# Autonomous pallet stacker forklift

## Who needs it
Small warehouses and workshops order it from our catalogue. They move pallets all day, can't spare a driver, and won't have tracks or wires laid in the floor.

## What it must do
- Lift 1,500 kg, centred 600 mm from the fork heel.
- Set pallets on a shelf at 2,800 mm.
- Raise its forks to 1,400 mm while the truck itself stays under 2,600 mm.
- Lift laden from floor to full height within 25 s.
- Travel at 1.4 m/s or more.
- Turn and stack a Euro pallet in a 3.0 m aisle.
- Work an 8-hour shift on one charge.
- Let a person on foot take over by hand.

## What it must fit
- Pallets to EN 13698-1, 1,200 x 800 mm, entered from the short side: two tunnels 227.5 mm wide and 100 mm high.
- Our 24 V, 100 A dock: two power contacts, 27 mm above and below a height of 515 mm, with a pilot contact between them.
- A 230 V socket, for a full charge within 12 h.

## Limits
- At most 2,500 mm long, 1,050 mm wide and 2,600 mm high when lowered, and 1,600 kg with its energy store.
- The store comes out sideways, without a crane.

## Surroundings and safety
- Level indoor floors with joints up to 5 mm; 5 to 40 °C.
- It keeps its bearings among goods stacked to 2.0 m.
- ISO 3691-4 for driverless trucks.
- If a flank touches someone at 0.3 m/s, the truck stops before rigid bodywork reaches them.

## Making
- 300 trucks a year.
- We are a steel fabrication and machining shop. This volume can't carry press tools for large panels, and our milling tables take nothing 2 m long.

The designer's answer:

X runs from the forks toward the drive end, with the fork heel at x = 10 mm. Heights are above the floor.

## What the brief asks of the structure

The payload weighs 14.7 kN and acts 600 mm ahead of the heel. The worst case is full height, where the mast sections overlap least. Truck and load together are 2,900 kg, which sets traction and braking.

## Decisions

**1. Put wheels under the load.** A counterbalanced truck would have its front wheels at the mast, about 650 mm behind the load's centre. At 1,600 kg its own centre of mass would have to lie 1,500 x 650 / 1,600 = 610 mm behind those wheels just to balance, with no reserve. Two support arms under the forks remove that moment. Their wheel pairs pivot at x = -663, and the load's centre is at x = -590, 73 mm inside them.

**2. Nest fork over arm.** The tunnel is 100 mm high and the lowered fork top stands at 93. Each fork is a 6 mm folded S355 channel, 185 mm wide, with two 20 mm bars inside. It straddles a 110 mm wide arm with 3.5 mm at each side and 5 mm above. At the heel, half the load gives 7.35 kN x 0.6 m = 4.4 kN m. Over about 44,000 mm³, that is 100 MPa.

**3. Let the load wheels rock.** Four rigid wheels would leave one carrying too much at a floor joint. Each pair sits on a rocker that moves each axle 5.5 mm up or down. Payload and truck put about 480 kg on each wheel, which is rated 650 kg. At the mast, 9.5 kN x 0.77 m bends each arm, 60 mm high, to 111 MPa. Windows in the fork blades let the wheels rise under a lowered fork.

**4. Two mast stages, with free lift first.**
- A single stage for a 2,800 mm shelf would need rails taller than the 2,600 mm limit.
- Two stages that extend together would stand about 2,820 mm high with the forks at 1,400.
- So a middle ram first lifts the carriage 1,550 mm by chains. Two side rams then lift the inner frame another 1,550 mm.

The rails are S355 channels, 120 x 45 x 15 mm. At full height the inner frame's rollers are 430 mm apart. The payload acts 849 mm from the side rams: 14.7 x 0.849 = 12.5 kN m, or 81 MPa in two rails. Each head roller takes 12.5 / 0.43 / 2 = 14.5 kN from the payload, on a static rating of 35 kN. It runs on a welded strip of 450 HB wear steel.

**5. Pressure keeps the stages in order.** The middle ram has a 65 mm bore and pulls two chains at half the carriage's speed. With a carriage of about 160 kg it needs 2 x 16.3 kN / 3,318 mm² = 98 bar. The 30 mm side plungers need about 130 bar, so they wait without a sequence valve. Each chain carries 8.2 kN and breaks at 49 kN. A 3 kW pump gives 13.5 l/min in the first stage and about 12 in the second: 11.4 + 11.0 = 22.4 s.

**6. Lay the battery across the truck.** I estimate a mean draw of 900 W. Over 8 h that is 7.2 kWh, or 80% of a 24 V, 375 Ah lead-acid battery. Its tray is 624 x 284 mm. Lengthwise it would add 340 mm and make the truck 2,610 mm long. Crosswise it fits between two bulkheads, and rolls out through a screwed door on the far side.

**7. One driven, steered wheel.** Two driven wheels would need two gearboxes and matched speeds. One 230 mm wheel on the centreline drives and steers.

| Axis | Needs | Has |
|---|---|---|
| Traction | 2,900 x 9.81 x 0.02 x 0.115 = 65 N m rolling | 180 N m rated, 600 peak |
| Steering | 10 kN x 0.7 x 19 mm = 133 N m on the spot | 190 N m rated, 300 peak |
| Middle ram | 32.6 kN | 49.7 kN at 150 bar |
| Side rams, both | about 18.4 kN | 21 kN at 150 bar |

A slewing bearing rated 135 kN static carries the wheel's load, whose limit is 10 kN at the gearbox. The motor stands on a fixed cast-iron bracket, so its power cables don't flex. Two sprung castors steady the drive end and leave the drive wheel its grip. A shim comes out from above each castor for every 2 mm of tyre wear.

From rest, the laden truck can't climb a 5 mm joint: that takes 577 N m, and with 65 of rolling drag more than the 600 peak. If the drive stalls at one, the controller backs off 60 mm and crosses it at 0.3 m/s. The run-up takes 2,900 x 0.75 x 0.115 + 65 = 315 N m. The truck then holds 130 J, and the climb takes 47.

**8. See over the goods, and feel at the ankles.** The navigation laser stands on the mast cabinet, with its top at 2,326 mm. Three safety scanners in the bumper look out between 90 and 134 mm. Rubber safety edges run along both flanks and on past the mast; if they ended at the battery bay, 207 mm of bare steel would be left there. Beside the mast, a steel plate on the kick strip backs them. They switch after 5.5 mm and yield 47 mm more.

**9. Manual control.** A tiller above the drive bay swivels ±90° and tilts 80°. A gas spring returns it upright, where a switch lets the brake close.

## How it is made

- **Frame, mast, carriage:** laser-cut plate and sawn bar, welded and powder coated. This needs no press tools. The mast rails are too long for the milling tables, so their ends are filed.
- **Pins, stubs, pulleys, ram ends:** turned. Ram barrels and rods are sawn from tube or bar.
- **Drive bracket:** sand-cast iron, then faced and bored. One casting holds the motor, steering motor and slewing bearing in line.
- **Hood and battery lid:** thermoformed 3 mm ABS, which needs only one-sided tools.
- **Tiller covers and laser tower:** injection-moulded ABS with 3 mm walls and 1° of draft.
- **Mast guard:** 5 mm polycarbonate, routed.
- **Bought:** battery, wheels, castors, gearbox, motors, brake, power pack, chains, bearings, seals, sensors, controllers.

## Cables and hoses

- Oil for the middle ram rises through a side ram's hollow rod, so its hose rides on the inner frame and doesn't flex.
- The load sensor's cable hangs in a loop behind the mast, then follows the carriage over a groove in a chain pulley.
- The red knob on the hood parts every load from the battery, the charger and the dock plate.
- A fan blows charging gas out through slots in the lid.

## Assembly and service

1. Weld and coat the chassis, mast frames and carriage.
2. Fit rockers, wheels, castors and battery rollers.
3. Build the drive unit on the bench and lower it in.
4. Mount bumper, power pack, controllers and switchgear.
5. Stand the side rams in, then lower the inner frame with carriage and middle ram. Drop the head rollers in from above, and fit their stubs through holes in the inner rails.
6. Fit pulleys and chains.
7. Fit tiller, cabinet, mast guard and hood.
8. Roll the battery in, and close its door and lid.

For service the lid lifts off, and the hood pulls forward after four screws, once the nose band and the red knob are off.

## Check against the brief

| Target | Verdict |
|---|---|
| 1,500 kg at 600 mm | Static strength met: at most 111 MPa in the sections above, in the arm, where S355 60 mm thick yields at 335; the welds' fatigue life and the angle at which the truck tips sideways at full height, on a load-wheel track of only 385 mm, have to be worked out, then tested |
| Shelf at 2,800 mm | Met: forks reach 3,193, the pallet's underside 3,093 |
| Forks at 1,400, truck under 2,600 mm | Met: forks reach 1,643 with the carriage top at 2,350 |
| Lift in 25 s | 22.4 s by calculation; to be tested on a nearly flat battery |
| 1.4 m/s | Met, 1.6 m/s |
| 3.0 m aisle | Met: 1,822 + 662 mm turning radii + 200 clearance = 2,684 mm |
| 8 h shift | Not shown: the 900 W estimate takes all of the 80% at which the key relay cuts out, and cold cells hold less; the mean draw has to be worked out from a duty cycle before the test |
| Manual takeover | Met: the key switch has a manual setting, and the tiller steers, drives, lifts and lowers |
| Euro pallet | Met, with 7 mm above the fork and 15 beside it |
| Dock | Met in height and spacing; its reach past the mast's edge, which stands out 54 mm beyond the contacts, and over deeper flank edges to be checked |
| Mains charge in 12 h | Missed: the controls, which run the fan, take 5 of the charger's 35 A, so 300 Ah x 1.2 / 30 A = 12.0 h, before the current tapers off; it needs a larger charger |
| Length, width, height | Met: 2,270, 968 and 2,326 mm |
| 1,600 kg | Met, about 1,400 kg |
| Store out without a crane | Met, with a roller table at the door |
| 5 mm joints | Rocker travel suffices; climbing one laden from rest takes 2 x 4.7 kN x 20 / 37.5 x 0.115 m = 577 N m, with rolling drag more than the 600 peak, so the controller crosses it rolling, with 130 J for a climb of 47; to be tested |
| 5 to 40 °C | The ram guide rings have 0.12 mm of play and lose up to 0.085; battery and lift speed at 5 °C to be tested |
| Bearings among 2.0 m goods | Met: the laser looks out above 2,283 mm; a raised mast or carriage blocks part of the view |
| Flank touch at 0.3 m/s | Missed: the charging plate's contacts reach a leg 40 mm after first touch, and the stop takes at least 48.5 |
| ISO 3691-4 | To be tested, once fork-first travel is guarded |

**Weak spots.** The 16 N m brake acts through 22:1 and stops the laden truck from 0.3 m/s in 43 mm once it has closed. After switching, the flank edge yields 47, which leaves 4 mm, or 13 ms, for the brake to close, and the charging plate on the near side leaves only 34.5. At the front, the safety edges stand out only 22 mm, so people there depend on the scanners. No safety scanner looks straight back past the forks, so fork-first travel needs its own risk assessment, the 60 mm back from a floor joint included.

**Next steps.** None of these is in the model below yet, and it can't be released without all three.

1. Make the soft flank edges deeper, within the 1,050 mm width limit. If they stood out 120 mm from the side panels, the contacts would reach a leg after 90, which leaves 41.5 mm, or 138 ms, for the brake's delay. That delay has to be measured, an edge found that stands out so far without sagging, and the dock's reach over it checked.
2. Give fork-first travel safety scanners of its own. What a pallet hides from them has to be worked out, and the sensor hub has no free socket.
3. Fit a larger charger. One of 45 A would leave 40 for the battery: 360 Ah then take 9 h, which leaves 3 h for the current to taper off.

design.py (build123d, millimetres) builds the pieces and their assembly, and ends with product, the parts list, where each made piece names the folder of its shop programs. Its other words: bodies: what moves as one, the first standing still; joins: how the copies of a body hold; joints: a tree, each at 0 in the pose drawn; stops: copies that meet at the end of a range; loops: pins that close a linkage; couples: gears, screws, belts and cables; rolls: how it runs on the floor; springs: their two ends; cables: drawn only; order: each copy with the way it comes from, and how far; show: about six seconds of the product at work; along: threaded on before the wire is fixed; carries: the load of its use; yearly: how many are made in a year; spec: the ratings, loads, sizes and flows of such a product; drives: what moves each axis; tools: tool points with their payload; unit: two parts of one bought reducer or screw; tolerances: datums, sizes and fits that matter, by piece. Part 1 of 7:

FILE: design.py
"""Autonomous pallet stacker, 1.5 t. X runs from the forks to the drive end, Y across, Z up from the floor."""
import math
from collections import namedtuple
from functools import cache

from build123d import *


X, Y, Z = Vector(1, 0, 0), Vector(0, 1, 0), Vector(0, 0, 1)
SIDES = (-1, 1)
PITCH = {3: 0.5, 4: 0.7, 5: 0.8, 6: 1, 8: 1.25, 10: 1.5, 12: 1.75, 16: 2}
CLEAR = {3: 3.4, 4: 4.5, 5: 5.5, 6: 6.6, 8: 9, 10: 11, 12: 13.5, 16: 17.5, 20: 20.5, 22: 22.5}
LEAD_IN, SEAL_LEAD = 0.5, (1, 3)  # a chamfer, and the cone over which a seal is pushed
EDGE_BREAK = 0.35  # cut edges that a hand meets are broken so far; those that the router or the tumbler breaks are drawn sharp
# Outlines are corners (u, v) or (u, v, radius); turned pieces are steps (diameter, from, to).

# ---- Support arms and wheels
ARM_Y, ARM_LOW, ARM_TOP = 192.5, 22, 82  # track 385
ARM_CORE_W, ARM_CORE_X, ARM_CHEEK_T, ARM_TIP = 90, -560, 10, -780
ARM_HALF = ARM_CORE_W / 2 + ARM_CHEEK_T
LOAD_WHEEL_D, LOAD_WHEEL_W, AXLE_D, AXLE_HOLE = 85, 66, 19.98, 20.25
BOGIE_X, BOGIE_REACH, BOGIE_HALF, ROCKER_T, ROCKER_H, BOGIE_BUSH = -663, 55, ARM_CORE_W / 2 - 0.5, 10, 38, (20, 23)  # each pair of wheels rocks, and shares its load
BOGIE_STOP_X, BOGIE_STOP_H, ARM_TOE = (-724, ARM_CORE_X), 15, ((-778, -766), (32, 57))
BOGIE_SWING = math.degrees(math.asin((ARM_TOP - BOGIE_STOP_H - (LOAD_WHEEL_D + ROCKER_H) / 2) / BOGIE_REACH))
LOAD_AXLE, BOGIE_PIN, PIN_DIMPLE = [(AXLE_D, -BOGIE_HALF, BOGIE_HALF)], [(AXLE_D, 0.5 - ARM_HALF, ARM_HALF - 0.5)], (5.2, 2)  # flush, so that the forks pass
ARM_TIE, ARM_TIE_T = [(30, 70, 10), (100, 70, 10), (100, ARM_Y - ARM_HALF), (280, ARM_Y - ARM_HALF)], 12
MAST_FOOT_H, FILLER_H = 50, 70
CASTOR_X, CASTOR_Y, CASTOR_D, CASTOR_W, CASTOR_TRAIL, CASTOR_HOLES = 775, 270, 125, 40, 40, 90
SWING_PIVOT, SWING_STOP_R, CASTOR_SWING = (32, 55), 30, (-4, 10)  # the wheel's arm swings so many degrees: 5 mm down and 12 up
CASTOR_PLATE, CASTOR_SHIM, CASTOR_SHIMS = (116, 6), 2, 4  # a shim comes out for each 2 mm that the drive tyre wears
COIL_X, COIL_Z, COIL_D, COIL_WIRE, COIL_TURNS, COIL_FREE = (30, 104), 116, 46, 7.5, 8, 93  # it presses the wheel down with 1.4 kN, and 2.2 at the upper stop

# ---- Chassis
BODY_HALF, PANEL_T, SKIRT_LOW = 400, 6, 50
INSIDE = BODY_HALF - PANEL_T
FLOOR_T = 12
FLOOR_TOP = ARM_TOP + FLOOR_T
REAR_X, REAR_T, FRONT_X, FRONT_T, FRONT_HALF = 283, 8, 579, 10, 380  # bulkheads of the battery bay
BAY_X, DRIVE_BAY_X, BAY_Y, BAY_T, BAY_TOP = REAR_X + REAR_T, FRONT_X + FRONT_T, 320, 8, 770
DECK_LOW, DECK_TOP, DECK_OPENING = 175, 195, 145
CASTOR_TOP = DECK_LOW - CASTOR_SHIMS * CASTOR_SHIM
CASTOR_UNDER = CASTOR_TOP - CASTOR_PLATE[1]
PANEL_END, NOSE_X, NOSE_R = 785, 1010, 215
NOSE_CENTRE = Vector(NOSE_X - NOSE_R, BODY_HALF - NOSE_R)
SIDE_PANEL = [(REAR_X, SKIRT_LOW), (PANEL_END, SKIRT_LOW), (PANEL_END, DECK_TOP), (714, DECK_TOP, 6), (682, 460, 1200), (618, 770, 125), (312, 788, 30), (296, 829), (REAR_X, 829)]
SKIRT_RAMP, SKIRT_DIP, SKIRT_SLOT = (22, 50), 125, (170, 85)  # degrees round the corner; top edge at the nose; the scanner's slot
NOSE_BAND_FROM, NOSE_BAND_TOP, NOSE_BAND_SCREWS = 33, 225, [(y, (DECK_LOW + DECK_TOP) / 2) for y in (-165, -55, 55, 165)]  # it begins so many degrees round the corner
CHEEK_X, CHEEK_Z, CHEEK_R, CHEEK_IN, KICK_TOP = (104, 305), (45, 829), 48, 300, 100
LEDGE_X, LEDGE_BAR, LID_SEAL = (325, 505), 20, 2
BEARER_Y, BEARER_T, BEARER_END = 162.5, 25, 850
POST_D, BUMPER_POSTS = 30, [(x, s * y) for s in SIDES for x, y in ((925, 150), (902, 315))]
BUMPER_T, HORN_X, HORN_Y = 10, 1108, 290
BUMPER = [(884, 415, 5), (998, 415, 60), (HORN_X, HORN_Y + 30, 8), (HORN_X, HORN_Y - 30, 8), (1030, 160, 60)]
RAIL_X, RAIL_Z, RAIL_OUT, RAIL_T, RAIL_SCREW_STEP, RAIL_SCREW_Z = (307, 950), (51, 111), 15, 4, 130, 72
RAIL_MID = sum(RAIL_X) / 2
MAST_EDGE_X = (CHEEK_X[0] - PANEL_T, 295)  # the safety edges go on here, past the mast
EDGE_OUT, EDGE_H, MARKER_X = 70, 35, 826
EDGE_CHAMBERS = (12, 59), (61.5, 67)  # the outer one switches after 5.5 mm; the inner one gives 47 more, and a stop from 0.3 m/s takes 43
EDGE_Z = RAIL_Z[0] + RAIL_T + EDGE_H / 2
CONTACTS, CONTACTS_X, CONTACTS_Z, CONTACTS_HOLES = (224, 120, 28), 420, 515, (160, 100)  # charging plate on the near side
STRIPS = [(140, -27), (140, 27), (70, 0)]  # its contacts: length, place
SCANNERS, SCANNER_HOLES = [(1012, -338, -40), (958, 0, 0), (1012, 338, 40)], 88  # x, y, heading
DUCT_Z, HOSE_Y, LOOM_Y, DUCT_X, MANIFOLD_Y = 112, -215, 215, 645, -130  # ways under the battery
FLOOR_HOLE, CHARGE_HOLE, RISER_X, FREE_HOSE_Y = (400, 125), (-352, 735), 262, -90  # ways of cables and hoses
TRUNK_Y, LOOP_Y, BEAM_CLIP_Z, TIE_CLIP_Z, CLIP_WALL, CLIP_LEGS = LOOM_Y + 4, 200, 1580, 870, 2.3, 1.8
BATTERY, POLES = (284, 624, 627), [(-102, 270), (102, 270)]  # tray of a 3 PzS 375
BAY_ROLLERS_Y, BAY_ROLLER_Z, BAY_ROLLER_D, BAY_ROLLER_L, BAY_AXLE_D, ROLLER_SEAT_T = (-270, -90, 90, 270), 114, 30, 250, 10, 8
BATTERY_X, BATTERY_Z = (BAY_X + FRONT_X) / 2, BAY_ROLLER_Z + BAY_ROLLER_D / 2
HATCH_X, HATCH_LOW, HATCH_GAP, HATCH_POST_X, SILL_Z, STAY_X, STAYS_Z = (266, 612), 111, 1, 255, 120, (320, 550), (250, 650)  # the battery rolls out at the far side
HATCH = [(HATCH_X[0], HATCH_LOW, 8), (HATCH_X[1], HATCH_LOW, 8), (HATCH_X[1], 772, 30), SIDE_PANEL[-3], (SIDE_PANEL[-2][0], CHEEK_Z[1] - HATCH_GAP), (HATCH_X[0], CHEEK_Z[1] - HATCH_GAP)]
HATCH_SCREWS = [(x, z) for x in (276, 598) for z in (160, 430, 700)]
PARTITION = [(FRONT_HALF, DECK_TOP), (FRONT_HALF, 796, 145), (325, 868, 150), (228, 908, 400), (150, 915, 600), (85, 919, 5), (85, 871)]  # it follows the hood, 5 inside it
PARTITION_SEAL = 7  # a foam strip on its edge, which the hood squeezes by 30%, keeps the charging gas from the switchgear

# ---- Hood and lid: the line over the crown, and the line at which the flat flank begins
CROWN = [(295, 700), (298, 780), (302, 845), (315, 891), (348, 923), (400, 940), (460, 943), (535, 935), (630, 921), (735, 903), (817, 878), (878, 835), (919, 769), (948, 671), (975, 490), (993, 310), (1002, 195), (1007, 110)]
FLANK = [(316, 640), (318, 680), (321, 710), (329, 732), (352, 747), (400, 754), (460, 755), (530, 752), (595, 747), (650, 738), (690, 720), (714, 690), (729, 645), (741, 575), (758, 440), (773, 300), (783, 195), (790, 110)]
COVER_HALF, COVER_WALL, COVER_DRAFT, COVER_FULLNESS, SEAM_X, SEAM_GAP = 393, 3, 1, 3, 515, 4
NOSE_RECESS = (Plane((953, 0, 450), x_dir=Y, z_dir=(1, 0, 0.105)), 340, 400)
LID_TRAY = (Plane((445, 0, 930), x_dir=Y, z_dir=Z), 260, 70)
VENT_X, VENTS_Y, VENT_W = (335, 450), [s * y for s in SIDES for y in (165, 185, 205)], 8
BATTERY_NOTCH = (580, 762, 12)  # x, z and radius of its corner, in the hood's far flank
NOTCH_HALF, APRON_X = 84, 584  # the hood is notched round the tiller, and pulls off forward; the collar's apron and the lid's tongue fill the notch
HOOD_NOTCH = [(SEAM_X - 15, NOTCH_HALF), (750, NOTCH_HALF, 150), (819, 30, 55)]
APRON_TOP = Plane((APRON_X, 0, 928), x_dir=Y, z_dir=(0.155, 0, 1))
HOOD_SCREW_X, HOOD_SCREWS_Z, HOOD_LUG = 732, (225, 330), (30, 12, 155)

# ---- Mast
MAST_X, MAST_W, MAST_WALL, MAST_TOP = (110, 230), 45, 15, 2170
MAST_MID, MAST_BACK = sum(MAST_X) / 2, MAST_X[1]
OUTER_Y, OUTER_LOW, INNER_Y, INNER_LOW = 320, 30, 270, 100
STRAP_X, STRAP_T, STRAP_Z = (160, 225), 8, (CHEEK_Z[1] + PANEL_T, 2054)
STRAP_Y, HEAD_T, HEAD_PLATE_T = OUTER_Y + STRAP_T, 10, 20
HEAD_PLATE = [(140, 2092, 10), (172, STRAP_Z[1], 10), (282, STRAP_Z[1], 10), (326, 2110, 10), (326, 2184, 4), (172, 2184, 10), (140, 2160, 10)]
HEAD_TIE_X, HEAD_TIE_Z = (303, 318), (2112, 2178)
BAND_X, BAND_Z, BAND_BOLT_X, BAND_BOLTS_Z = (166, 291), (1559, 1649), 262, (1585, 1627)
PEG, PEG_D, HOOK_DROP, CAB_SHIM = (244, 1636), 8, 10, 2  # the cabinet hooks onto two pegs, and its beam leans on the rails; the shims are picked to suit
STEADY_Z, STEADY_T, STEADY_HALF, GUARD_X = (860, 1175, 1490), 12, 31, 288
GUARD_HALF, GUARD_Z, GUARD_T, GUARD_R, GUARD_HOLE, GUARD_SCREW_Y = 328, (840, 1545), 5, 10, 7, 318
GUARD_BAR, GUARD_SCREWS_Y = (40, 6), [k * GUARD_SCREW_Y / 3 for k in (-3, -1, 1, 3)]  # a flat bar between each pair of steadies backs the pane
GUARD_SCREWS = [(y, z) for z in STEADY_Z for y in GUARD_SCREWS_Y]
TIE_T, TIE_HALF, TIE_H, TIES_Z = 15, 245, 140, (INNER_LOW, 800, 1950)
SHELF_T, ANCHOR_SHELF_Z, ANCHOR_T, YOKE_Z, YOKE_HALF = 25, 900, 20, 1925, 310
MAST_SWITCH, FLAG = (-40, 818), 25  # the flag stands 3 before the switch while the inner mast is down
MAST_STROKE, FREE_STROKE, LIFTED = 1550, 1550, 260  # 3100 of lift in all; the forks stand 260 up
ROLLER_D, ROLLER_W, MAST_ROLLER_Z, CARRIAGE_ROLLERS_Z = 89.6, 22, 150, (180, 540)
STUB = [(24.9, -14, 0), (45, 0, 6), (35, 6, 28), (33, 28, 29.6), (35, 29.6, 32.6)]
STUB_HOLE, STUB_BORE, THRUST_PAD, JACK_THREAD = 25, [(20, 20.6, 32.6)], [(19.95, 22.5, 34.5)], 22  # a set screw behind each pad sets the side play
HEAD_ROLLER, HEAD_ROLLER_D, HEAD_SHIM = (162, 2130), 72, 2  # inside the outer rails' heads; the shim sets the side play there
HEAD_STUB, HEAD_STUB_BORE = [(STUB_HOLE - 0.03, -14, 1), (34.98, 1, 24), (42, 24, 33)], [(18, -14, 16), (25, 16, 33)]  # its spigot carries the roller's 15.5 kN into the rail
THRUST_RING, STUB_ACCESS = ([(47.5, 24, 25.5), (62, 25.5, 34.5)], [(42.1, 24, 34.5)]), 44
TRACK_X, TRACK_W, TRACK_LOW = HEAD_ROLLER[0] + HEAD_ROLLER_D / 2 + 0.2, 32, 520  # the inner rail's outer flange, on which the head roller runs
STOP_BLOCK, STOP_Y, STOP_Z, STOP_SCREWS, OVERRUN = (20, 55, 40), 192, 2050, 28, 10  # the free ram ends its stroke before the carriage meets these

# ---- Rams, single acting: the free-lift ram has a sealed piston and starts at 99 bar, the two mast rams are plungers and start at 130
Ram = namedtuple("Ram", "rod barrel wall thread neck stroke length plunger")
MAST_RAM, FREE_RAM = Ram(30, 45, 5, 48, 55, MAST_STROKE, 1660, True), Ram(50, 75, 5, 76, 85, FREE_STROKE / 2, 846, False)
RAM_X, RAM_Y, FREE_X, FREE_Z = 259, 285, 155, INNER_LOW + SHELF_T
FOOT_H, PORT_Z, PISTON_Z, ROD_Z, NECK_Z, NECK_H, NECK_SOCKET, GLAND_H, FINE = 70, 42, 76, 126, 111, 61, 14, 62, 1.5
PISTON_H = ROD_Z - PISTON_Z
PISTON_FLATS, PISTON_STUD, ROD_THREAD = (PISTON_H - 9, PISTON_H), (PISTON_H + 5, PISTON_H + 22), 28
PISTON_SEAL, PISTON_GUIDE, GLAND_O_RING, GLAND_GUIDE, GLAND_SEAL = (9, 17), (8, 23.2), (6, 9.3), (24, 39.2), (44, 52)  # grooves
GUIDE_RING, O_RING = (2.5, 15), (38, 2.5)  # wall and width, to ISO 10766; bore and cord
GUIDE_PLAY = 0.12  # on each diameter of a guide ring; between 5 and 40 C the PTFE takes up 0.085 of it
WELD_GROOVE, ROD_BORE, OIL_WAY = 4, 14, 10  # butt welds are dressed flush
CUSHION, PLUNGER_H = (5.5, PISTON_H + 11), PISTON_H + 22  # the cross hole runs into the gland, and throttles the end of the stroke
PORT_FLAT, PORT_THREAD, PORT_CORE, BONDED_SEAL, VALVE_H = (4.5, 30), 13, 16, (16.7, 24, 1.5), 26  # oil ports M16 x 1.5 to ISO 9974-1
ROD_END = [(ROD_BORE - 0.1, -8, 0), (MAST_RAM.rod - 2 * WELD_GROOVE, 0, WELD_GROOVE), (MAST_RAM.rod, WELD_GROOVE, 21), (24.95, 21, 51.8), (23.9, 51.8, 53.1), (24.95, 53.1, 70)]
ROD_SHOULDER, ROD_TOP, ROD_FLATS, YOKE_HOLE, YOKE_WASHER = ROD_END[2][2], ROD_END[-1][2], (22, 57, 67), 27, (25, 35, 2)  # the rod ends float in the yoke
YOKE_SHIM = 1.5  # picked to leave 0.3 of end play; the thickest coated plate takes none
CHAIN_Y, CHAIN_R, CROSSHEAD_FLAT = 78, 55, 25
CHAIN_PITCH, CHAIN_LINKS, LEAF_H, LEAF_T, LEAF_STEP, END_LINKS = 15.875, 75, 15, 2.4, 5, 3  # leaf chain BL 534 to ISO 4347
ANCHOR_PIN_Z, ANCHOR_HALF, SPLIT_PIN_Z = 76, 12.5, -14.3
CROSSHEAD_Z = FREE_Z + ROD_Z + FREE_RAM.length + CROSSHEAD_FLAT + LIFTED / 2
JOURNAL = [(44, 53, 60.5), (35, 60.5, 95.4), (33, 95.4, 97), (35, 97, 101)]  # for a double-row bearing 3307, which carries 16.3 kN
CROSSHEAD = [*[(d, -b, -a) for d, a, b in reversed(JOURNAL)], (60, -JOURNAL[0][1], JOURNAL[0][1]), *JOURNAL]
_, PULLEY_BEARING_Y, PULLEY_SHOULDER = JOURNAL[1]
PULLEY = [(112, 54, 66), (2 * CHAIN_R - LEAF_H, 66, 90), (112, 90, 93), (104, 93, 101), (112, 101, 104)]  # a tread for the chain, a groove for the sensor cable
PULLEY_BORE, SENSOR_CABLE_Y = [(79.96, 54, 57.85), (83.5, 57.85, PULLEY_BEARING_Y), (79.96, PULLEY_BEARING_Y, PULLEY_SHOULDER), (72, PULLEY_SHOULDER, 104)], 97

# ---- Carriage, drawn lowered
HEEL_X, HEEL_T, CARRIAGE_HALF, CARRIAGE_TOP, CARRIAGE_BACK = 10, 12, 285, 800, 85
FORK_L, FORK_W, FORK_H, FORK_T, FORK_R, FORK_TOP = 1150, 185, 56, 6, 8, 93
FORK_TIP, FORK_UNDER, FORK_LOW, HEEL_BACK = HEEL_X - FORK_L, FORK_TOP - FORK_T, FORK_TOP - FORK_H, HEEL_X + HEEL_T
FORK_BAR_T, FORK_BAR_Y, HEEL_LOW, HEEL_R = 20, 68.5, 25, 12
FORK_BAR_TOOLING = (350, 720)  # heights of two tooling holes on the shank's neutral line
SHOE_X, SHOE_LOW, SHOE_TIP, SHOE_RAMP = FORK_TIP + 90, FORK_TOP - 25, 52, (40, 8)  # a solid tip that leads in to the fork's full width; its ramp's length and angle
FORK_TAPER = [(SHOE_X, SHOE_LOW), (SHOE_X + 60, FORK_LOW + 16), (-760, FORK_LOW)]
WHEEL_WINDOW = (64, LOAD_WHEEL_W + 12, 8)  # a load wheel rises into it when its bogie rocks under the lowered fork
TIP_SENSOR, TIP_SENSOR_X, TIP_SENSOR_Z, TIP_SCREW_X = (12, 50), FORK_TIP + 5, 78, FORK_TIP + 47  # sunk in the shoe
LEAD_NOTCH, FORK_LEAD_Y, FORK_LEAD_Z, LEAD_STRIP = (-1000, -960), 110, 72, (6, 8)  # its lead lies between the inner bar and flange, over a closing strip
CHEEK_PLATE_Y, CHEEK_PLATE_T, SIDE_ROLLERS_Z, CHAIN_LUG_Z = 207, 20, (240, 600), 175
SIDE_ROLLER, ECCENTRIC, ECCENTRIC_THROW, ECCENTRIC_FLATS = (15, 35, 19), [(14.98, 0.3, 20), (22, 20, 25)], 1, 19  # turning the bush sets the side play
LOAD_SENSOR_Z, DRAW_WIRE_X = 265, 62
PALLET_X, PALLET_Z, PLASTIC_PALLET, EURO_PALLET, CARTONS = -595, 235, (1200, 1000, 150), (1200, 800, 144), (1200, 800, 920)

# ---- Drive unit, about the steering axis
DRIVE_X, WHEEL_D, WHEEL_W, WHEEL_STUDS = 725, 230, 77, (80, 5)
AXLE_Z, COUNTER_Y, BEVEL_RATIO, HELICAL_RATIO = WHEEL_D / 2, 70, 5.5, 4
MODULE, RING_TEETH, PINION_TEETH, BACKLASH = 2.5, 100, 20, 0.15
GEAR_Z, SLEW_Z, BRACKET_Z, BRACKET_WEB, BRACKET_TOP = 290, 311, 342, 358, 364
RING_BLANK, RING_BORE = [(MODULE * (RING_TEETH + 2), 0, SLEW_Z - GEAR_Z)], [(110, 0, SLEW_Z - GEAR_Z)]
PINION_Z, PINION_BLANK, PINION_BORE, PINION_KEY, SET_SCREW_Z = 288, [(MODULE * (PINION_TEETH + 2), 0, 25), (36, 25, 42)], [(18, 0, 42)], (6, 11.8), 34
PINION_XY = MODULE * (RING_TEETH + PINION_TEETH) / 2 * math.cos(math.radians(45))
INNER_BOLTS, OUTER_BOLTS, MOTOR_BOLTS, BRAKE_BOLTS = (140, 8, 22.5), (218, 8, 22.5), (168, 4, 0), (112, 3, 90)  # circle, count, first angle
BRACKET = [(-122, -182, 25), (80, -182, 40), (153, -160, 20), (153, 160, 20), (80, 182, 40), (-122, 182, 25)]
BRACKET_BOLTS, BRACKET_BOSS, MOTOR_SEAT, MOTOR_PILOT, SLEW_PILOT, PILOT_H = [(x, s * BEARER_Y) for s in SIDES for x in (-95, 35)], 30, 186, 110, 200, 3
PAD, PAD_HOLES, PAD_PILOT, CAST_DRAFT = 84, 70, 60, 2
MOTOR_TOP, BRAKE_H = 620, 57
BRACKET_SEAT = 236  # faced, for the motor and the heads of the slewing ring's screws
STEER_STOP, STEER_PIN, STEER_PIN_R, STEER_PINS, STEER_STOP_Z = 95, 12, 105, (45, 135), (270, 285)  # hard stops, 5 degrees past the controller's limits

# ---- Drive bay
Unit = namedtuple("Unit", "wide high deep screw studs", defaults=[()])  # a cased unit with a flange 5 thick, and the places of its M8 terminal studs
STUD_H, STUD_PITCH, FUSE_SPAN, TWO_STUDS = 18, 32, 51, [(0, 22), (0, -22)]  # lugs for 35 mm2 are 17 wide; bolt-down fuses to ISO 8820-5, SF51
STUD_COLUMNS = [(k - 1.5) * STUD_PITCH for k in range(4)]
TRACTION, STEERING, CONTACTOR = Unit(170, 190, 75, 6, [(28 * k, 70) for k in range(-2, 3)]), Unit(170, 120, 55, 6), Unit(76, 70, 70, 5, TWO_STUDS)
FUSES, BATTERY_FUSES = (Unit(160, 84, 20, 5, [(s * u, (-1 if k else 1) * FUSE_SPAN / 2) for k, u in enumerate(STUD_COLUMNS)]) for s in SIDES)  # the bar's stud, then each fuse's
MINUS_BAR = Unit(160, 70, 20, 5, [(u, s * STUD_PITCH / 2) for u in STUD_COLUMNS for s in SIDES])
CONVERTER, CHARGER, LOAD_SENSOR, HEIGHT_ENCODER, PROXIMITY = Unit(200, 96, 45, 5), Unit(230, 70, 130, 6), Unit(130, 60, 40, 5), Unit(110, 50, 48, 5), Unit(44, 16, 10, 4)
HUB, DISCONNECT, KEY_RELAY, CONTROL_FUSE, NOSE_LAMP = Unit(208, 124, 30, 5), Unit(76, 70, 70, 5, TWO_STUDS), Unit(90, 40, 35, 5), Unit(76, 30, 32, 5), Unit(64, 24, 12, 4)
HUB_PITCH, M12_PLUG, M23_PLUG, SOCKET_H = 28, (12, 15, 38), (23, 27, 62), 8  # thread, grip, length
HUB_SOCKETS = [((i - 2.5) * HUB_PITCH, (j - 1.5) * HUB_PITCH) for i in range(6) for j in range(4) if i < 5 or j in (0, 3)]
TRUNK_SOCKET, HUB_TOP = (2.5 * HUB_PITCH, 0), HUB.deep + SOCKET_H
PLUG, PLUG_MOUTH, PLUG_PITCH, PLUG_SCREWS, PLUG_BRACKET_T = (195, 96, 46), (75, 115), 34, (25, 55), 8  # the mated pair to DIN 43589, 320 A
PLUG_Y, PLUG_Z, PLUG_OFF = 102, 820, 12
MAINS_HOLDER, MAINS_PLUG_D, MAINS_PLUG_L, MAINS_DEEP, MAINS_PINS = Unit(76, 50, 42, 5), 36.5, 70, 17.5, (4.8, 19)  # CEE 7/17: the pins are as long as they are far apart
MAINS_HOLE, GLAND_THREAD = (-350, 600), 16
KNOB, PLUNGER_TOP, KNOB_Z = (639, 130), 780, 932
FAN_SIDE, FAN_DEEP, FAN_BORE, FAN_HUB, FAN_HOLES = 80, 25, 76, 35, 71.5
PLATE_Y, PLATE_Z, PLATE_T = (184, 368), (215, 765), 8
PLATE_MID, PLATE_FACE = sum(PLATE_Y) / 2, DRIVE_BAY_X + PLATE_T
PLATE_SCREWS = [(PLATE_MID + s * 78, z) for s in SIDES for z in (229, 680)]
PACK_Y, PACK_Z, PACK_HOLES = -275, 500, (150, 50)

# ---- Tiller
TILLER_X, BRIDGE_TOP, BRIDGE_T, BRIDGE_HALF, BRIDGE_LOW, BRIDGE_END = 670, 840, 10, 75, 690, 745
BRIDGE_SCREWS = [(s * 55, z) for s in SIDES for z in (712, 752)]
HOUSING_H, HOUSING_D, HOUSING_BOLTS, COLLAR_BOLTS = 87, 116, (78, 4, 45), (105, 3, 0)
HOUSING_BORE = [(46.98, 0, 12), (41, 12, HOUSING_H - 12), (46.98, HOUSING_H - 12, HOUSING_H)]
HOUSING_TOP, SWIVEL, SWIVEL_STOP_R, SWIVEL_GROOVE = BRIDGE_TOP + HOUSING_H, 90, 33, (12, 7)
TILLER_SHAFT, TILLER_BORE = [(25.01, -35, -1.3), (23.9, -1.3, 0), (25.01, 0, HOUSING_H), (31, HOUSING_H, 89), (88, 89, 103)], 14
SWIVEL_PIN, TILT_PIN, SPRING_PIN, PIN_PRESS = 10, 8, 6, 0.03  # hardened dowels, in holes reamed so much under size
FOOT_Z, FOOT_T, FOOT_D, FOOT_SCREWS = BRIDGE_TOP + 103, 8, 116, (26, 47)
FOOT_TOP, SLOT_HALF, SLOT_FLOOR, SHROUD_SCREWS = FOOT_Z + FOOT_T, 28, 954, [(TILLER_X - 49, s * 14) for s in SIDES]
PIVOT, TILT, TILT_STOP_R, LUG_R = (655, 1010), 80, 32, 44
SPRING_LOW, SPRING_HIGH = (682, 976), (672, 1156)  # 16 N m at full tilt, against 12 of weight
CLEVIS = [(632, FOOT_TOP), (700, FOOT_TOP), (696, 1000, 10), (660, 1046, 15), (632, 1046, 10)]
TILT_SWITCH, DRIVING, TILT_WINDOW = (643, 1035), (15, 68), 12  # the switch looks through a window in the lug, and frees the brake, between these angles
SPRING_SLEEVE = [(14, -1.5, 0), (10, 0, 21.5)]  # two centre the gas spring's upper eye
CLEVIS_T, CLEVIS_Y, LUG_T, LUG_Y = 12, 9.5, 6, 19
PIVOT_PIN = [(24, -4, 0), (15.95, 0, 44.3), (15.2, 44.3, 45.4), (15.95, 45.4, 48)]
STEM_X, STEM_W, STEM_WALL, STEM_R, STEM_Z = (637, 717), 50, 3, 10, (1075, 1255)
TONGUE = [(662, 1340, 8), (655, 1275, 5), (655, 1220), (700, 1220), (700, 1262, 5), (718, 1282, 12)]  # both tongues begin so
NEAR_TONGUE = [(718, 1312, 12), (690, 1340, 8)]
FAR_TONGUE = [(732, 1335, 30), (732, 1405, 20), (740, 1428, 10), (740, 1459, 15), (704, 1459, 15), (696, 1420, 20), (696, 1345, 10)]
COLLAR = [(876, 589, 818, 86), (896, 590, 804, 84), (918, 591, 782, 80), (942, 592, 756, 73)]  # z, from x, to x, half width
SHROUD = [(944, 591, 754, 71), (965, 592, 745, 67), (1000, 595, 735, 60), (1040, 607, 729, 52), (1078, 627, 725, 45)]
MOULD_WALL, MOULD_DRAFT = 3, 1
MOULD_R, POST_R, SEAT_R = MOULD_WALL / 2, MOULD_WALL / 4, 0.3  # inside corners: between walls, at the roots of posts, beside screws' heads
TILLER_HEAD = [(635, 1225, 5), (704, 1225, 5), (778, 1392, 70), (770, 1477, 22), (688, 1519, 22), (657, 1420, 120)]
HEAD_MIDDLE, HEAD_ROWS = (706, 1380), [(0, 1, 1), (15, 0.965, 0.985), (29, 0.89, 0.952), (40, 0.77, 0.9)]  # y, scale along x and z
HEAD_HALF, HEAD_SCREWS, HEAD_BUTTONS = HEAD_ROWS[-1][0], [(674, 1276), (676, 1326), (706, 1482)], [(690, 1392), (738, 1392)]
GRIP_D, GRIP_WALL, GRIP_R, GRIP_REACH, GRIP_BEND, GRIP_ENDS = 25, 1.2, 40, 110, 120, [(722, HEAD_HALF, 1442), (700, HEAD_HALF, 1298)]
GRIP_SPAN, HEAD_SEAT = math.dist(*GRIP_ENDS), LUG_Y + LUG_T / 2
GRIP_BAR, GRIP_SOCKET, GRIP_SCREW_AT = 22, 42, 32  # the grips plug onto two steel bars, so the shells carry no hand force
GRIP_SLANT = (GRIP_SPAN - 2 * GRIP_R) / math.sin(math.radians(GRIP_BEND))
GRIP_LEGS = [(GRIP_REACH, GRIP_BEND), (GRIP_SLANT, 180 - GRIP_BEND), (GRIP_REACH + GRIP_SLANT * math.cos(math.radians(GRIP_BEND)), 0)]  # straight, then bend
BUTTERFLY_LEAD = (722, 1422)
BELLY = Plane((729, 0, 1498), x_dir=(82, 0, -42), z_dir=(42, 0, 82))
TILLER_BOARD, TILLER_BOARD_AT, TILLER_BOARD_HOLES = (64, 70), (714, -14, 1390), (54, 60)

# ---- Cabinet
CAB_HALF, CAB_T, CAB_R = STRAP_Y - CAB_SHIM, 2, 2
CAB_IN = CAB_HALF - CAB_T
CAB_BACK, CAB_FRONT, CAB_LOW, CAB_LEDGE, CAB_TOP, BROW_X = 295, 535, 1556, 1892, 2047, (348, 512)
CAB_SLOPE = [(CAB_BACK, 1922), (BROW_X[0], 1953)]
CAB_SIDE = [(241, CAB_LOW), (CAB_FRONT, CAB_LOW), (CAB_FRONT, CAB_LEDGE), (BROW_X[1], CAB_LEDGE, 2), (BROW_X[1], CAB_TOP, 4), (BROW_X[0], CAB_TOP, 4), (*CAB_SLOPE[1], 2), (241, 1890, 35)]
CAB_BOSS = [(378, 1562, 4), (513, 1562, 4), (513, 1888, 4), (484, 1888, 20), (378, 1815, 90)]
DOOR_X, DOOR_GAP, DOOR_SCREW_X, DOOR_SCREWS_Z = (516, 540), 0.3, 524, (1610, 1840)
BEAM_T, CLINCH_HOLE = 8, 5.4
DISPLAY, DISPLAY_Z, DISPLAY_HOLES = (190, 130), 1770, (206, 110)
CONTROLS_Y, CONTROLS_Z = (-160, 160, -85, 85, 0), 1635  # two emergency stops, key switch, reset button, battery gauge
FASCIA = [(320, 1562, 4), (320, 1598, 4), (245, 1598, 15), (195, 1674, 20)]
LAMP = (459, 1982)
ROOF_X, ROOF_T, ROOF_SCREWS = (346, 526), 10, [(x, y) for x in (362, 498) for y in (-240, -110, 110, 240)]
ROOF_TOP = CAB_TOP + ROOF_T
AERIALS, SOUNDER = [(362, -312), (498, -312)], (405, -285)
TOWER_X, TOWER_D, TOWER_H, TOWER_FLANGE, TOWER_BOLTS = 429, 140, 226, 164, (152, 3, 60)
PILLAR_H, PILLAR_D, PILLAR_BOLTS, LASER_Z = 134, 14, (100, 3, 60), 146  # the laser is levelled between nuts on three studs
END_CLAMP, END_CLAMPS_Y = (9.8, 50, 33), (-275, -65, 45, 115, 175, 275)  # one at each side of every unit on the rail
DIN_Z, DIN_HALF, DIN_SCREWS_Y, LOOM_HOLE = 1800, 300, range(-285, 286, 95), (LOOM_Y, 1700)  # EN 60715 rail 35 x 7.5
LAMP_SOCKETS = (-28, -10, 8, 26)  # sounder, lamps, inlet
LAMP_BOARD, LAMP_BOARD_AT, LAMP_BOARD_HOLES, STANDOFF_H = (90, 60), (-180, 1692), (80, 50), 10


# ---------------------------------------------------------------- Sketches and features
def outline(corners, plane=Plane.XY):
    """A sketch with straight sides, rounded at the corners that have a radius."""
    with BuildSketch(plane) as sketch:
        Polygon(*[c[:2] for c in corners], align=None)
        for u, v, radius in (c for c in corners if len(c) > 2):
            fillet(sketch.vertices().sort_by_distance((u, v, 0))[0], radius)
    return sketch.sketch


def oblong(u, v, radius=0):
    """The corners of a rectangle that spans u and v."""
    return [(a, b, radius) if radius else (a, b) for a, b in ((u[0], v[0]), (u[1], v[0]), (u[1], v[1]), (u[0], v[1]))]


def span(half, middle=0):
    return middle - half, middle + half


def both_sides(corners, across=1):
    """Half an outline, completed by its mirror image."""
    return corners + [tuple(-v if k == across else v for k, v in enumerate(c)) for c in reversed(corners)]


def bent(line, t, radius):
    """The section of bent sheet that lies to the left of a line, with that inner radius."""
    points = [Vector(*p) for p in line]
    ways = [(b - a).normalized() for a, b in zip(points, points[1:])]
    near, far = [], []
    for p, a, b in zip(points, ways[:1] + ways, ways + ways[-1:]):
        q, turn = p + Z.cross(a + b) * (t / (1 + a.dot(b))), a.cross(b).Z
        radii = ((), ()) if abs(turn) < 1e-9 else ((radius + t,), (radius,)) if turn > 0 else ((radius,), (radius + t,))
        near.append((p.X, p.Y, *radii[0]))
        far.append((q.X, q.Y, *radii[1]))
    return near + far[::-1]


def stepped(steps, way):
    """The corners (r, z) of turned steps, with a lead-in at both ends. way: 1 outside, -1 inside."""
    points = [(d / 2, z) for d, *ends in steps for z in ends]
    (r0, z0), (r1, z1) = points[0], points[-1]
    return [(r0 - way * LEAD_IN, z0), (r0, z0 + LEAD_IN), *points[1:-1], (r1, z1 - LEAD_IN), (r1 - way * LEAD_IN, z1)]


def turned(outside, inside=(), leads=()):
    """The half section of a turned piece; a bore that doesn't reach the lower end is blind. leads: the corners (diameter, z) that have a seal's cone."""
    low, high = outside[0][1], outside[-1][2]
    if not inside:
        bore = [(0, low), (0, high)]
    elif inside[0][1] > low:
        bore = [(0, low), (0, inside[0][1]), (inside[0][0] / 2, inside[0][1]), *stepped(inside, -1)[2:]]
    else:
        bore = stepped(inside, -1)
    corners = stepped(outside, 1) + bore[::-1]
    for d, z in leads:
        k = corners.index((d / 2, z))
        corners[k:k + 1] = [(d / 2 + math.copysign(SEAL_LEAD[0], u - d / 2), z) if v == z else (d / 2, z + math.copysign(SEAL_LEAD[1], v - z)) for u, v in (corners[k - 1], corners[k + 1])]
    return outline(corners, Plane.XZ)


def teeth(count):
    """The outline of an involute spur gear, 20 degrees, with a tooth on +X."""
    pitch_r = MODULE * count / 2
    base, root, tip = pitch_r * math.cos(math.radians(20)), pitch_r - 1.25 * MODULE, pitch_r + MODULE + 0.1
    involute = lambda r: math.tan(math.acos(base / r)) - math.acos(base / r) if r > base else 0
    half = lambda r: (math.pi * MODULE / 2 - BACKLASH) / (2 * pitch_r) + involute(pitch_r) - involute(r)
    spot = lambda r, k, s: (r * math.cos(k * math.tau / count + s * half(r)), r * math.sin(k * math.tau / count + s * half(r)))
    start = max(base, root)
    edges = []
    for k in range(count):
        for s in SIDES:
            edges.append(Edge.make_three_point_arc(*(spot(r, k, s) for r in (start, (start + tip) / 2, tip))))
            if start > root:
                edges.append(Edge.make_line(spot(root, k, s), spot(start, k, s)))
        edges += [Edge.make_line(spot(tip, k, -1), spot(tip, k, 1)), Edge.make_line(spot(root, k, 1), spot(root, k + 1, -1))]
    return Face(Wire(edges))


def circle_of(diameter, count, first=0):
    return [(diameter / 2 * math.cos(a), diameter / 2 * math.sin(a)) for a in (math.radians(first + 360 * k / count) for k in range(count))]


def grid_of(wide, high):
    return [(a * wide / 2, b * high / 2) for a in SIDES for b in SIDES]


def at(point, way=Z, x_dir=None):
    """The place at a point whose Z points that way."""
    return Plane(point, x_dir=x_dir, z_dir=way).location


def block(x, y, z, radius=0, mode=Mode.ADD):
    extrude(outline(oblong(x, y, radius), Plane.XY.offset(z[0])), z[1] - z[0], dir=Z, mode=mode)


def bosses(d, points, way, length, mode=Mode.ADD):
    with Locations(*[at(p, way) for p in points]):
        Cylinder(d / 2, length, align=(Align.CENTER, Align.CENTER, Align.MIN), mode=mode)


def holes(d, points, way, depth):
    bosses(d, points, way, depth, Mode.SUBTRACT)


def cones(d, points, way, length, mode=Mode.ADD, draft=MOULD_DRAFT):
    """Moulded bosses or holes that widen along the way."""
    with Locations(*[at(p, way) for p in points]):
        Cone(d / 2, d / 2 + length * math.tan(math.radians(draft)), length, align=(Align.CENTER, Align.CENTER, Align.MIN), mode=mode)


def faces_in(part, plane):
    """The piece's flat faces that lie in that plane."""
    return part.faces().filter_by(plane).filter_by(lambda face: plane.contains(face.center(), 0.01))


def moulding(skin, room):
    """What lies between a mould's cavity and its core."""
    with BuildPart() as piece:
        add(skin)
        add(room, mode=Mode.SUBTRACT)
    return piece.part


def blind_threads(d, points, way, depth):
    """Tapped holes, with the core drilled three pitches deeper."""
    holes(d, points, way, depth)
    holes(round(d - PITCH[d], 1), points, way, depth + 3 * PITCH[d])


def rounds(*steps, mode=Mode.ADD):
    """Plain steps (diameter, from, to) along Z."""
    for d, low, high in steps:
        bosses(d, [(0, 0, low)], Z, high - low, mode)


def bores(*steps):
    rounds(*steps, mode=Mode.SUBTRACT)


def unit_holes(unit):
    """The holes in a cased unit's flange: two, or four in a tall one."""
    return grid_of(unit.wide - 14, unit.high - 20) if unit.high > 100 else [(s * (unit.wide / 2 - 7), 0) for s in SIDES]


def unit_feet(unit, places, lift=0):
    return [place * Pos(u, v, lift) for place in places for u, v in unit_holes(unit)]


def unit_threads(unit, places, depth):
    """The tapped holes under cased units."""
    with Locations(*unit_feet(unit, places)):
        Cylinder(unit.screw / 2, depth, align=(Align.CENTER, Align.CENTER, Align.MAX), mode=Mode.SUBTRACT)


def clip_threads(carrier, depth, shift=Pos(0, 0, 0)):
    """The tapped holes for the P-clips on that copy."""
    with Locations(*[shift * place * Pos(CLIP_FOOT[d], 0, 0) for on, d, place in CLIPS if on == carrier]):
        Cylinder(2.5, depth, align=(Align.CENTER, Align.CENTER, Align.MAX), mode=Mode.SUBTRACT)


def ducts(name):
    _, (wide, high, radius, thick), places = DUCTS[name]
    for place in places:
        extrude(outline(oblong(span(wide / 2), span(high / 2), radius), Plane(place)), -thick, mode=Mode.SUBTRACT)


def grommet_hole(name):
    _, hole, _, thick, place = GROMMETS[name]
    holes(hole, [place.position], -place.z_axis.direction, thick)


def flank_y(x):
    """Half the hood's width at its flat flank, which leans in toward the nose."""
    return COVER_HALF - (x - FLANK[0][0]) * math.tan(math.radians(COVER_DRAFT))


# ---------------------------------------------------------------- Places
DRIVE, RAISED, TILLER = Pos(DRIVE_X, 0, 0), Pos(0, 0, LIFTED), Pos(TILLER_X, 0, BRIDGE_TOP)
WHEEL = at((DRIVE_X, 0, AXLE_Z), Y, X)
PINIONS = [Pos(DRIVE_X + PINION_XY, s * PINION_XY, 0) for s in (1, -1)]  # the motor's, the angle sensor's
MESH = Rot(0, 0, 9)
BOGIES = [at((BOGIE_X, s * ARM_Y, LOAD_WHEEL_D / 2), Y, X) for s in SIDES]
AXLES = [bogie * Pos(s * BOGIE_REACH, 0, 0) for bogie in BOGIES for s in SIDES]
ROCKERS = [bogie * Pos(0, 0, s * (BOGIE_HALF - ROCKER_T / 2)) for bogie in BOGIES for s in SIDES]
BAY_ROLLERS = [at((BATTERY_X, y, BAY_ROLLER_Z), X, Y) for y in BAY_ROLLERS_Y]
LEDGES = [Pos(0, y, 0) for y in (LEDGE_BAR / 2 - INSIDE, BODY_HALF - LEDGE_BAR / 2)]  # on the near panel, on the battery door
CASTORS = [Pos(CASTOR_X, s * CASTOR_Y, 0) for s in SIDES]
HEAD_STUBS = [at((HEAD_ROLLER[0], s * (OUTER_Y - MAST_WALL), HEAD_ROLLER[1]), -s * Y) for s in SIDES]
STUBS = [at((MAST_MID, s * INNER_Y, MAST_ROLLER_Z), s * Y) for s in SIDES]
STUBS += [at((MAST_MID, s * (CHEEK_PLATE_Y + CHEEK_PLATE_T / 2), z + LIFTED), s * Y) for s in SIDES for z in CARRIAGE_ROLLERS_Z]
SIDE_ROLLERS = [at((MAST_X[0], s * CHEEK_PLATE_Y, z + LIFTED), X, Z) for s in SIDES for z in SIDE_ROLLERS_Z]
STOP_HOLES = [(s * STOP_Y + t * STOP_SCREWS / 2, STOP_Z + STOP_BLOCK[2] / 2) for s in SIDES for t in SIDES]
STEER_PIN_SPOTS = [circle_of(2 * STEER_PIN_R, 1, angle)[0] for angle in STEER_PINS]
RAMS = [at((RAM_X, s * RAM_Y, FLOOR_TOP), Z, -s * Y) for s in SIDES]  # the port lies on the ram's +X
FREE = at((FREE_X, 0, FREE_Z), Z, -Y)
FREE_ROD = Pos(0, 0, LIFTED / 2) * FREE
ROD_ENDS = [ram * Pos(0, 0, PISTON_Z + PLUNGER_H + MAST_RAM.length) for ram in RAMS]
PORTS = [place * at((ram.barrel / 2 - PORT_FLAT[0], 0, PORT_Z), X) for place, ram in zip((*RAMS, FREE), (MAST_RAM, MAST_RAM, FREE_RAM))] + [end * Pos(0, 0, ROD_TOP) for end in ROD_ENDS]
PULLEYS = [at((FREE_X, 0, CROSSHEAD_Z), s * Y) for s in SIDES]
ANCHORS = [Pos(FREE_X + CHAIN_R, s * CHAIN_Y, ANCHOR_SHELF_Z) for s in SIDES] + [Pos(FREE_X - CHAIN_R, s * CHAIN_Y, CHAIN_LUG_Z + LIFTED) for s in SIDES]
ANCHOR_PINS = [anchor * at((0, 0, ANCHOR_PIN_Z), s * Y, X) for anchor, s in zip(ANCHORS, SIDES * 2)]
FLANKS = [at((HOOD_SCREW_X, s * flank_y(HOOD_SCREW_X), DECK_TOP), Z, (math.tan(math.radians(COVER_DRAFT)), s, 0)) for s in SIDES]  # X points out of the hood
HOOD_SCREWS = [flank * at((0, 0, z - DECK_TOP), X) for flank in FLANKS for z in HOOD_SCREWS_Z]
SCANNER_PLACES = [Location((x, y, SKIRT_LOW), heading) for x, y, heading in SCANNERS]
SCANNER_FEET = [place * Pos(0, s * SCANNER_HOLES / 2, 0) for place in SCANNER_PLACES for s in SIDES]
TRACTION_AT, STEERING_AT, FUSES_AT = ([at((PLATE_FACE, PLATE_MID, z), X, Y)] for z in (340, 515, 628))
CONTACTORS_AT = [at((PLATE_FACE, PLATE_MID + s * 44, 725), X, Y) for s in SIDES]
PLUG_PLACE = at((FRONT_X - PLUG_OFF, PLUG_Y - PLUG[2] / 2, PLUG_Z), Y, -X)  # over the battery, in reach with the lid off
MAINS_HOLDER_AT = [at((FRONT_X, -275, 815), -X, Y)]  # the lid is off while the mains cord is in use
MAINS_PLUG_PLACE = MAINS_HOLDER_AT[0] * Pos(0, 0, MAINS_HOLDER.deep - MAINS_DEEP)
BATTERY_FUSES_AT = [at((DRIVE_BAY_X, 229, 815), X, Y)]
CONVERTER_AT, MINUS_BAR_AT = ([at((DRIVE_BAY_X, s * 132, 485), X, Z)] for s in SIDES)
DISCONNECT_AT, CONTROL_FUSE_AT, KEY_RELAY_AT = ([at((DRIVE_BAY_X, y, z), X, Y)] for y, z in ((KNOB[1], 725), (KNOB[1], 660), (137, 600)))
DISCONNECT_PLUNGER = (DISCONNECT_AT[0].inverse() * Pos(*KNOB, PLUNGER_TOP)).position
FAN = at((DRIVE_BAY_X, -150, 850), X, Y)

CHARGE_CONTACTOR_AT = [at((DRIVE_BAY_X, -135, 705), X, Y)]
CHARGER_AT = [at((915, 0, DECK_TOP), Z, Y)]
HUB_AT = [at((816, 246, DECK_TOP), Z, X)]
HUB_PLUGS, TRUNK_PLUG = [HUB_AT[0] * Pos(*spot, HUB_TOP) for spot in HUB_SOCKETS], HUB_AT[0] * Pos(*TRUNK_SOCKET, HUB_TOP)
NOSE_LAMP_AT = [at((NOSE_X, 0, 205), X, Y)]
ON_PLATE = [(CONTACTOR, CONTACTORS_AT), (FUSES, FUSES_AT)]
ON_BULKHEAD = [(CONTACTOR, CHARGE_CONTACTOR_AT), (DISCONNECT, DISCONNECT_AT), (BATTERY_FUSES, BATTERY_FUSES_AT), (CONTROL_FUSE, CONTROL_FUSE_AT), (KEY_RELAY, KEY_RELAY_AT), (MINUS_BAR, MINUS_BAR_AT), (CONVERTER, CONVERTER_AT)]
CONTACTS_PLACE = at((CONTACTS_X, -BODY_HALF, CONTACTS_Z), -Y, X)
HEIGHT_ENCODER_AT = [at((DRAW_WIRE_X, 0, ARM_LOW + ARM_TIE_T), Z, Y)]
MAST_SWITCH_AT = [at((REAR_X, *MAST_SWITCH), -X, Y)]
SWIVEL_READER_AT = [at((TILLER_X + 45, 0, BRIDGE_TOP - BRIDGE_T), -Z, Y)]
LOAD_SENSOR_AT = [at((HEEL_BACK, 0, LOAD_SENSOR_Z), X, Y)]
FORKS = [Pos(0, s * ARM_Y, LIFTED) for s in SIDES]
MANIFOLD_SCREWS = [(270, MANIFOLD_Y + s * 22) for s in SIDES]
TOWER = Pos(TOWER_X, 0, ROOF_TOP)
DIN_RAIL = at((CAB_BACK + CAB_T, 0, DIN_Z), X, Y)
LAMP_BOARD_PLACE = at((CAB_BACK + CAB_T + STANDOFF_H, *LAMP_BOARD_AT), X, Y)
TILLER_BOARD_PLACE = at(TILLER_BOARD_AT, Y, X)
DOOR_PLACES = [at((DOOR_X[1] + CAB_T, y, CONTROLS_Z), X, Y) for y in CONTROLS_Y]
LAMPS = [at((LAMP[0], s * CAB_HALF, LAMP[1]), s * Y) for s in SIDES]
CLINCH_NUTS = [(f"Cabinet side-{k}", at((DOOR_SCREW_X, s * CAB_IN, z), -s * Y)) for k, s in enumerate(SIDES, 1) for z in DOOR_SCREWS_Z]
CLINCH_NUTS += [("Cabinet back-1", at((CAB_BACK, y, DIN_Z), -X)) for y in DIN_SCREWS_Y]
CLINCH_NUTS += [("Cabinet back-1" if x < TOWER_X else "Cabinet brow-1", at((x, y, CAB_TOP - CAB_T), -Z)) for x, y in ROOF_SCREWS]
# P-clips: what carries it, the cable's diameter, and its place, with X toward the screw
CLIP_FOOT, CLIP_NAMES = {16: 14.5, 13: 14, 6: 11.5}, {16: "Wide", 13: "Large", 6: "Small"}
CLIPS = [*[("Rear bulkhead-1", 13, at((REAR_X, TRUNK_Y, z), -X, Y)) for z in (250, 520, 790)], ("Cabinet beam-1", 13, at((CAB_BACK - BEAM_T, TRUNK_Y, BEAM_CLIP_Z + 55), -X, Y)),
         ("Nose deck-1", 16, at((790, 193, DECK_LOW), -Z, -Y)), ("Inner tie-2", 16, at((MAST_BACK + TIE_T, FREE_HOSE_Y, TIE_CLIP_Z), X, -Y)),
         ("Cabinet beam-1", 6, at((CAB_BACK - BEAM_T, LOOP_Y, BEAM_CLIP_Z), -X, -Y)), ("Floor plate-1", 6, at((320, 20, ARM_TOP), -Z, -Y)),
         *[("Nose deck-1", 6, at((890, y, DECK_LOW), -Z, X)) for y in (-90, 90)],
         ("Inner tie-2", 6, at((MAST_BACK + TIE_T, SENSOR_CABLE_Y, TIE_CLIP_Z), X, -Y)), ("Heel plate-1", 6, RAISED * at((HEEL_BACK, 30, LOAD_SENSOR_Z + 55), X, -Y))]
# Grommets: what carries it, hole, bore, the plate's thickness, place
GROMMETS = {"Grommet": ("Cabinet back-1", 30, 24, CAB_T, at((CAB_BACK, *LOOM_HOLE), -X)), "Floor grommet": ("Floor plate-1", 25, 19, FLOOR_T, Pos(*FLOOR_HOLE, FLOOR_TOP)),
            "Bulkhead grommet": ("Front bulkhead-1", 28, 22, FRONT_T, at((DRIVE_BAY_X, *CHARGE_HOLE), X)), "Yoke grommet": ("Ram yoke-1", 22, 17, SHELF_T, Pos(RISER_X, FREE_HOSE_Y, YOKE_Z + SHELF_T))}
# Cable glands M20 in the front bulkhead: the cable's diameter, places
GLANDS = {"Battery cable gland": (11, [at((DRIVE_BAY_X, PLUG_Y, PLUG_Z + s * PLUG_PITCH / 2), X) for s in SIDES]), "Mains cord gland": (8, [at((DRIVE_BAY_X, *MAINS_HOLE), X)])}
GLAND_PLACES = [place for _, places in GLANDS.values() for place in places]
# Ducts: what they pass, (width, height, corner radius, the plate's thickness), places
DUCTS = {"Deck edge trim": ("Nose deck-1", (44, 60, 15, DECK_TOP - DECK_LOW), [Pos(DUCT_X, y, DECK_TOP) for y in (HOSE_Y, LOOM_Y + 5)]),
         "Bulkhead edge trim": ("Front bulkhead-1", (60, 30, 12, FRONT_T), [at((DRIVE_BAY_X, y, DUCT_Z + 3), X, Y) for y in (HOSE_Y, LOOM_Y)])}
GRIP_DOWN = (Vector(GRIP_ENDS[1]) - GRIP_ENDS[0]).normalized()
SPRING_WAY = Vector(SPRING_LOW[0] - SPRING_HIGH[0], 0, SPRING_LOW[1] - SPRING_HIGH[1]).normalized()


# ---------------------------------------------------------------- Chassis
def make_arm_core():
    with BuildPart() as core:
        block((ARM_CORE_X, FRONT_X), span(ARM_CORE_W / 2), (ARM_LOW, ARM_TOP))
    return core.part


def make_arm_cheek():
    with BuildPart() as cheek:
        side = [(REAR_X, ARM_LOW), (REAR_X, ARM_TOP), (ARM_TIP + 45, ARM_TOP, 40), (ARM_TIP, ARM_TOP - 22, 12), (ARM_TIP, ARM_LOW, 15)]
        extrude(outline(side, Plane.XZ), ARM_CHEEK_T / 2, both=True)
        holes(AXLE_HOLE, [(BOGIE_X, -ARM_CHEEK_T / 2, LOAD_WHEEL_D / 2)], Y, ARM_CHEEK_T)
        holes(5, [(BOGIE_X, 0, ARM_LOW)], Z, LOAD_WHEEL_D / 2 - ARM_LOW)  # set screw
    return cheek.part


def make_arm_toe():
    with BuildPart() as toe:
        block(ARM_TOE[0], span(ARM_CORE_W / 2), ARM_TOE[1])
    return toe.part


def make_bogie_stop():
    with BuildPart() as stop:
        block(BOGIE_STOP_X, span(ROCKER_T / 2), (ARM_TOP - BOGIE_STOP_H, ARM_TOP))
    return stop.part


def make_bogie_rocker():
    with BuildPart() as rocker:
        with BuildSketch():
            SlotCenterToCenter(2 * BOGIE_REACH, ROCKER_H)
            Circle(BOGIE_BUSH[1] / 2, mode=Mode.SUBTRACT)
            with Locations(*[(s * BOGIE_REACH, 0) for s in SIDES]):
                Circle(AXLE_HOLE / 2, mode=Mode.SUBTRACT)
        extrude(amount=ROCKER_T / 2, both=True)
        for s in SIDES:  # set screws
            holes(5, [(s * BOGIE_REACH, 0, 0)], s * X, ROCKER_H)
    return rocker.part


def make_bogie_pin():
    with BuildPart() as pin:
        revolve(turned(BOGIE_PIN), Axis.Z)
        holes(PIN_DIMPLE[0], [(0, AXLE_D / 2, s * (ARM_HALF - ARM_CHEEK_T / 2)) for s in SIDES], -Y, PIN_DIMPLE[1])  # seats of the set screws
    return pin.part


def make_arm_tie():
    with BuildPart() as tie:
        extrude(outline(both_sides(ARM_TIE), Plane.XY.offset(ARM_LOW)), ARM_TIE_T, dir=Z)
        unit_threads(HEIGHT_ENCODER, HEIGHT_ENCODER_AT, ARM_TIE_T)
    return tie.part


def make_mast_foot():
    with BuildPart() as foot:  # it leads the mast's moment into the support arm
        block(MAST_X, (ARM_Y + ARM_HALF, OUTER_Y - MAST_W), span(MAST_FOOT_H / 2))
    return foot.part
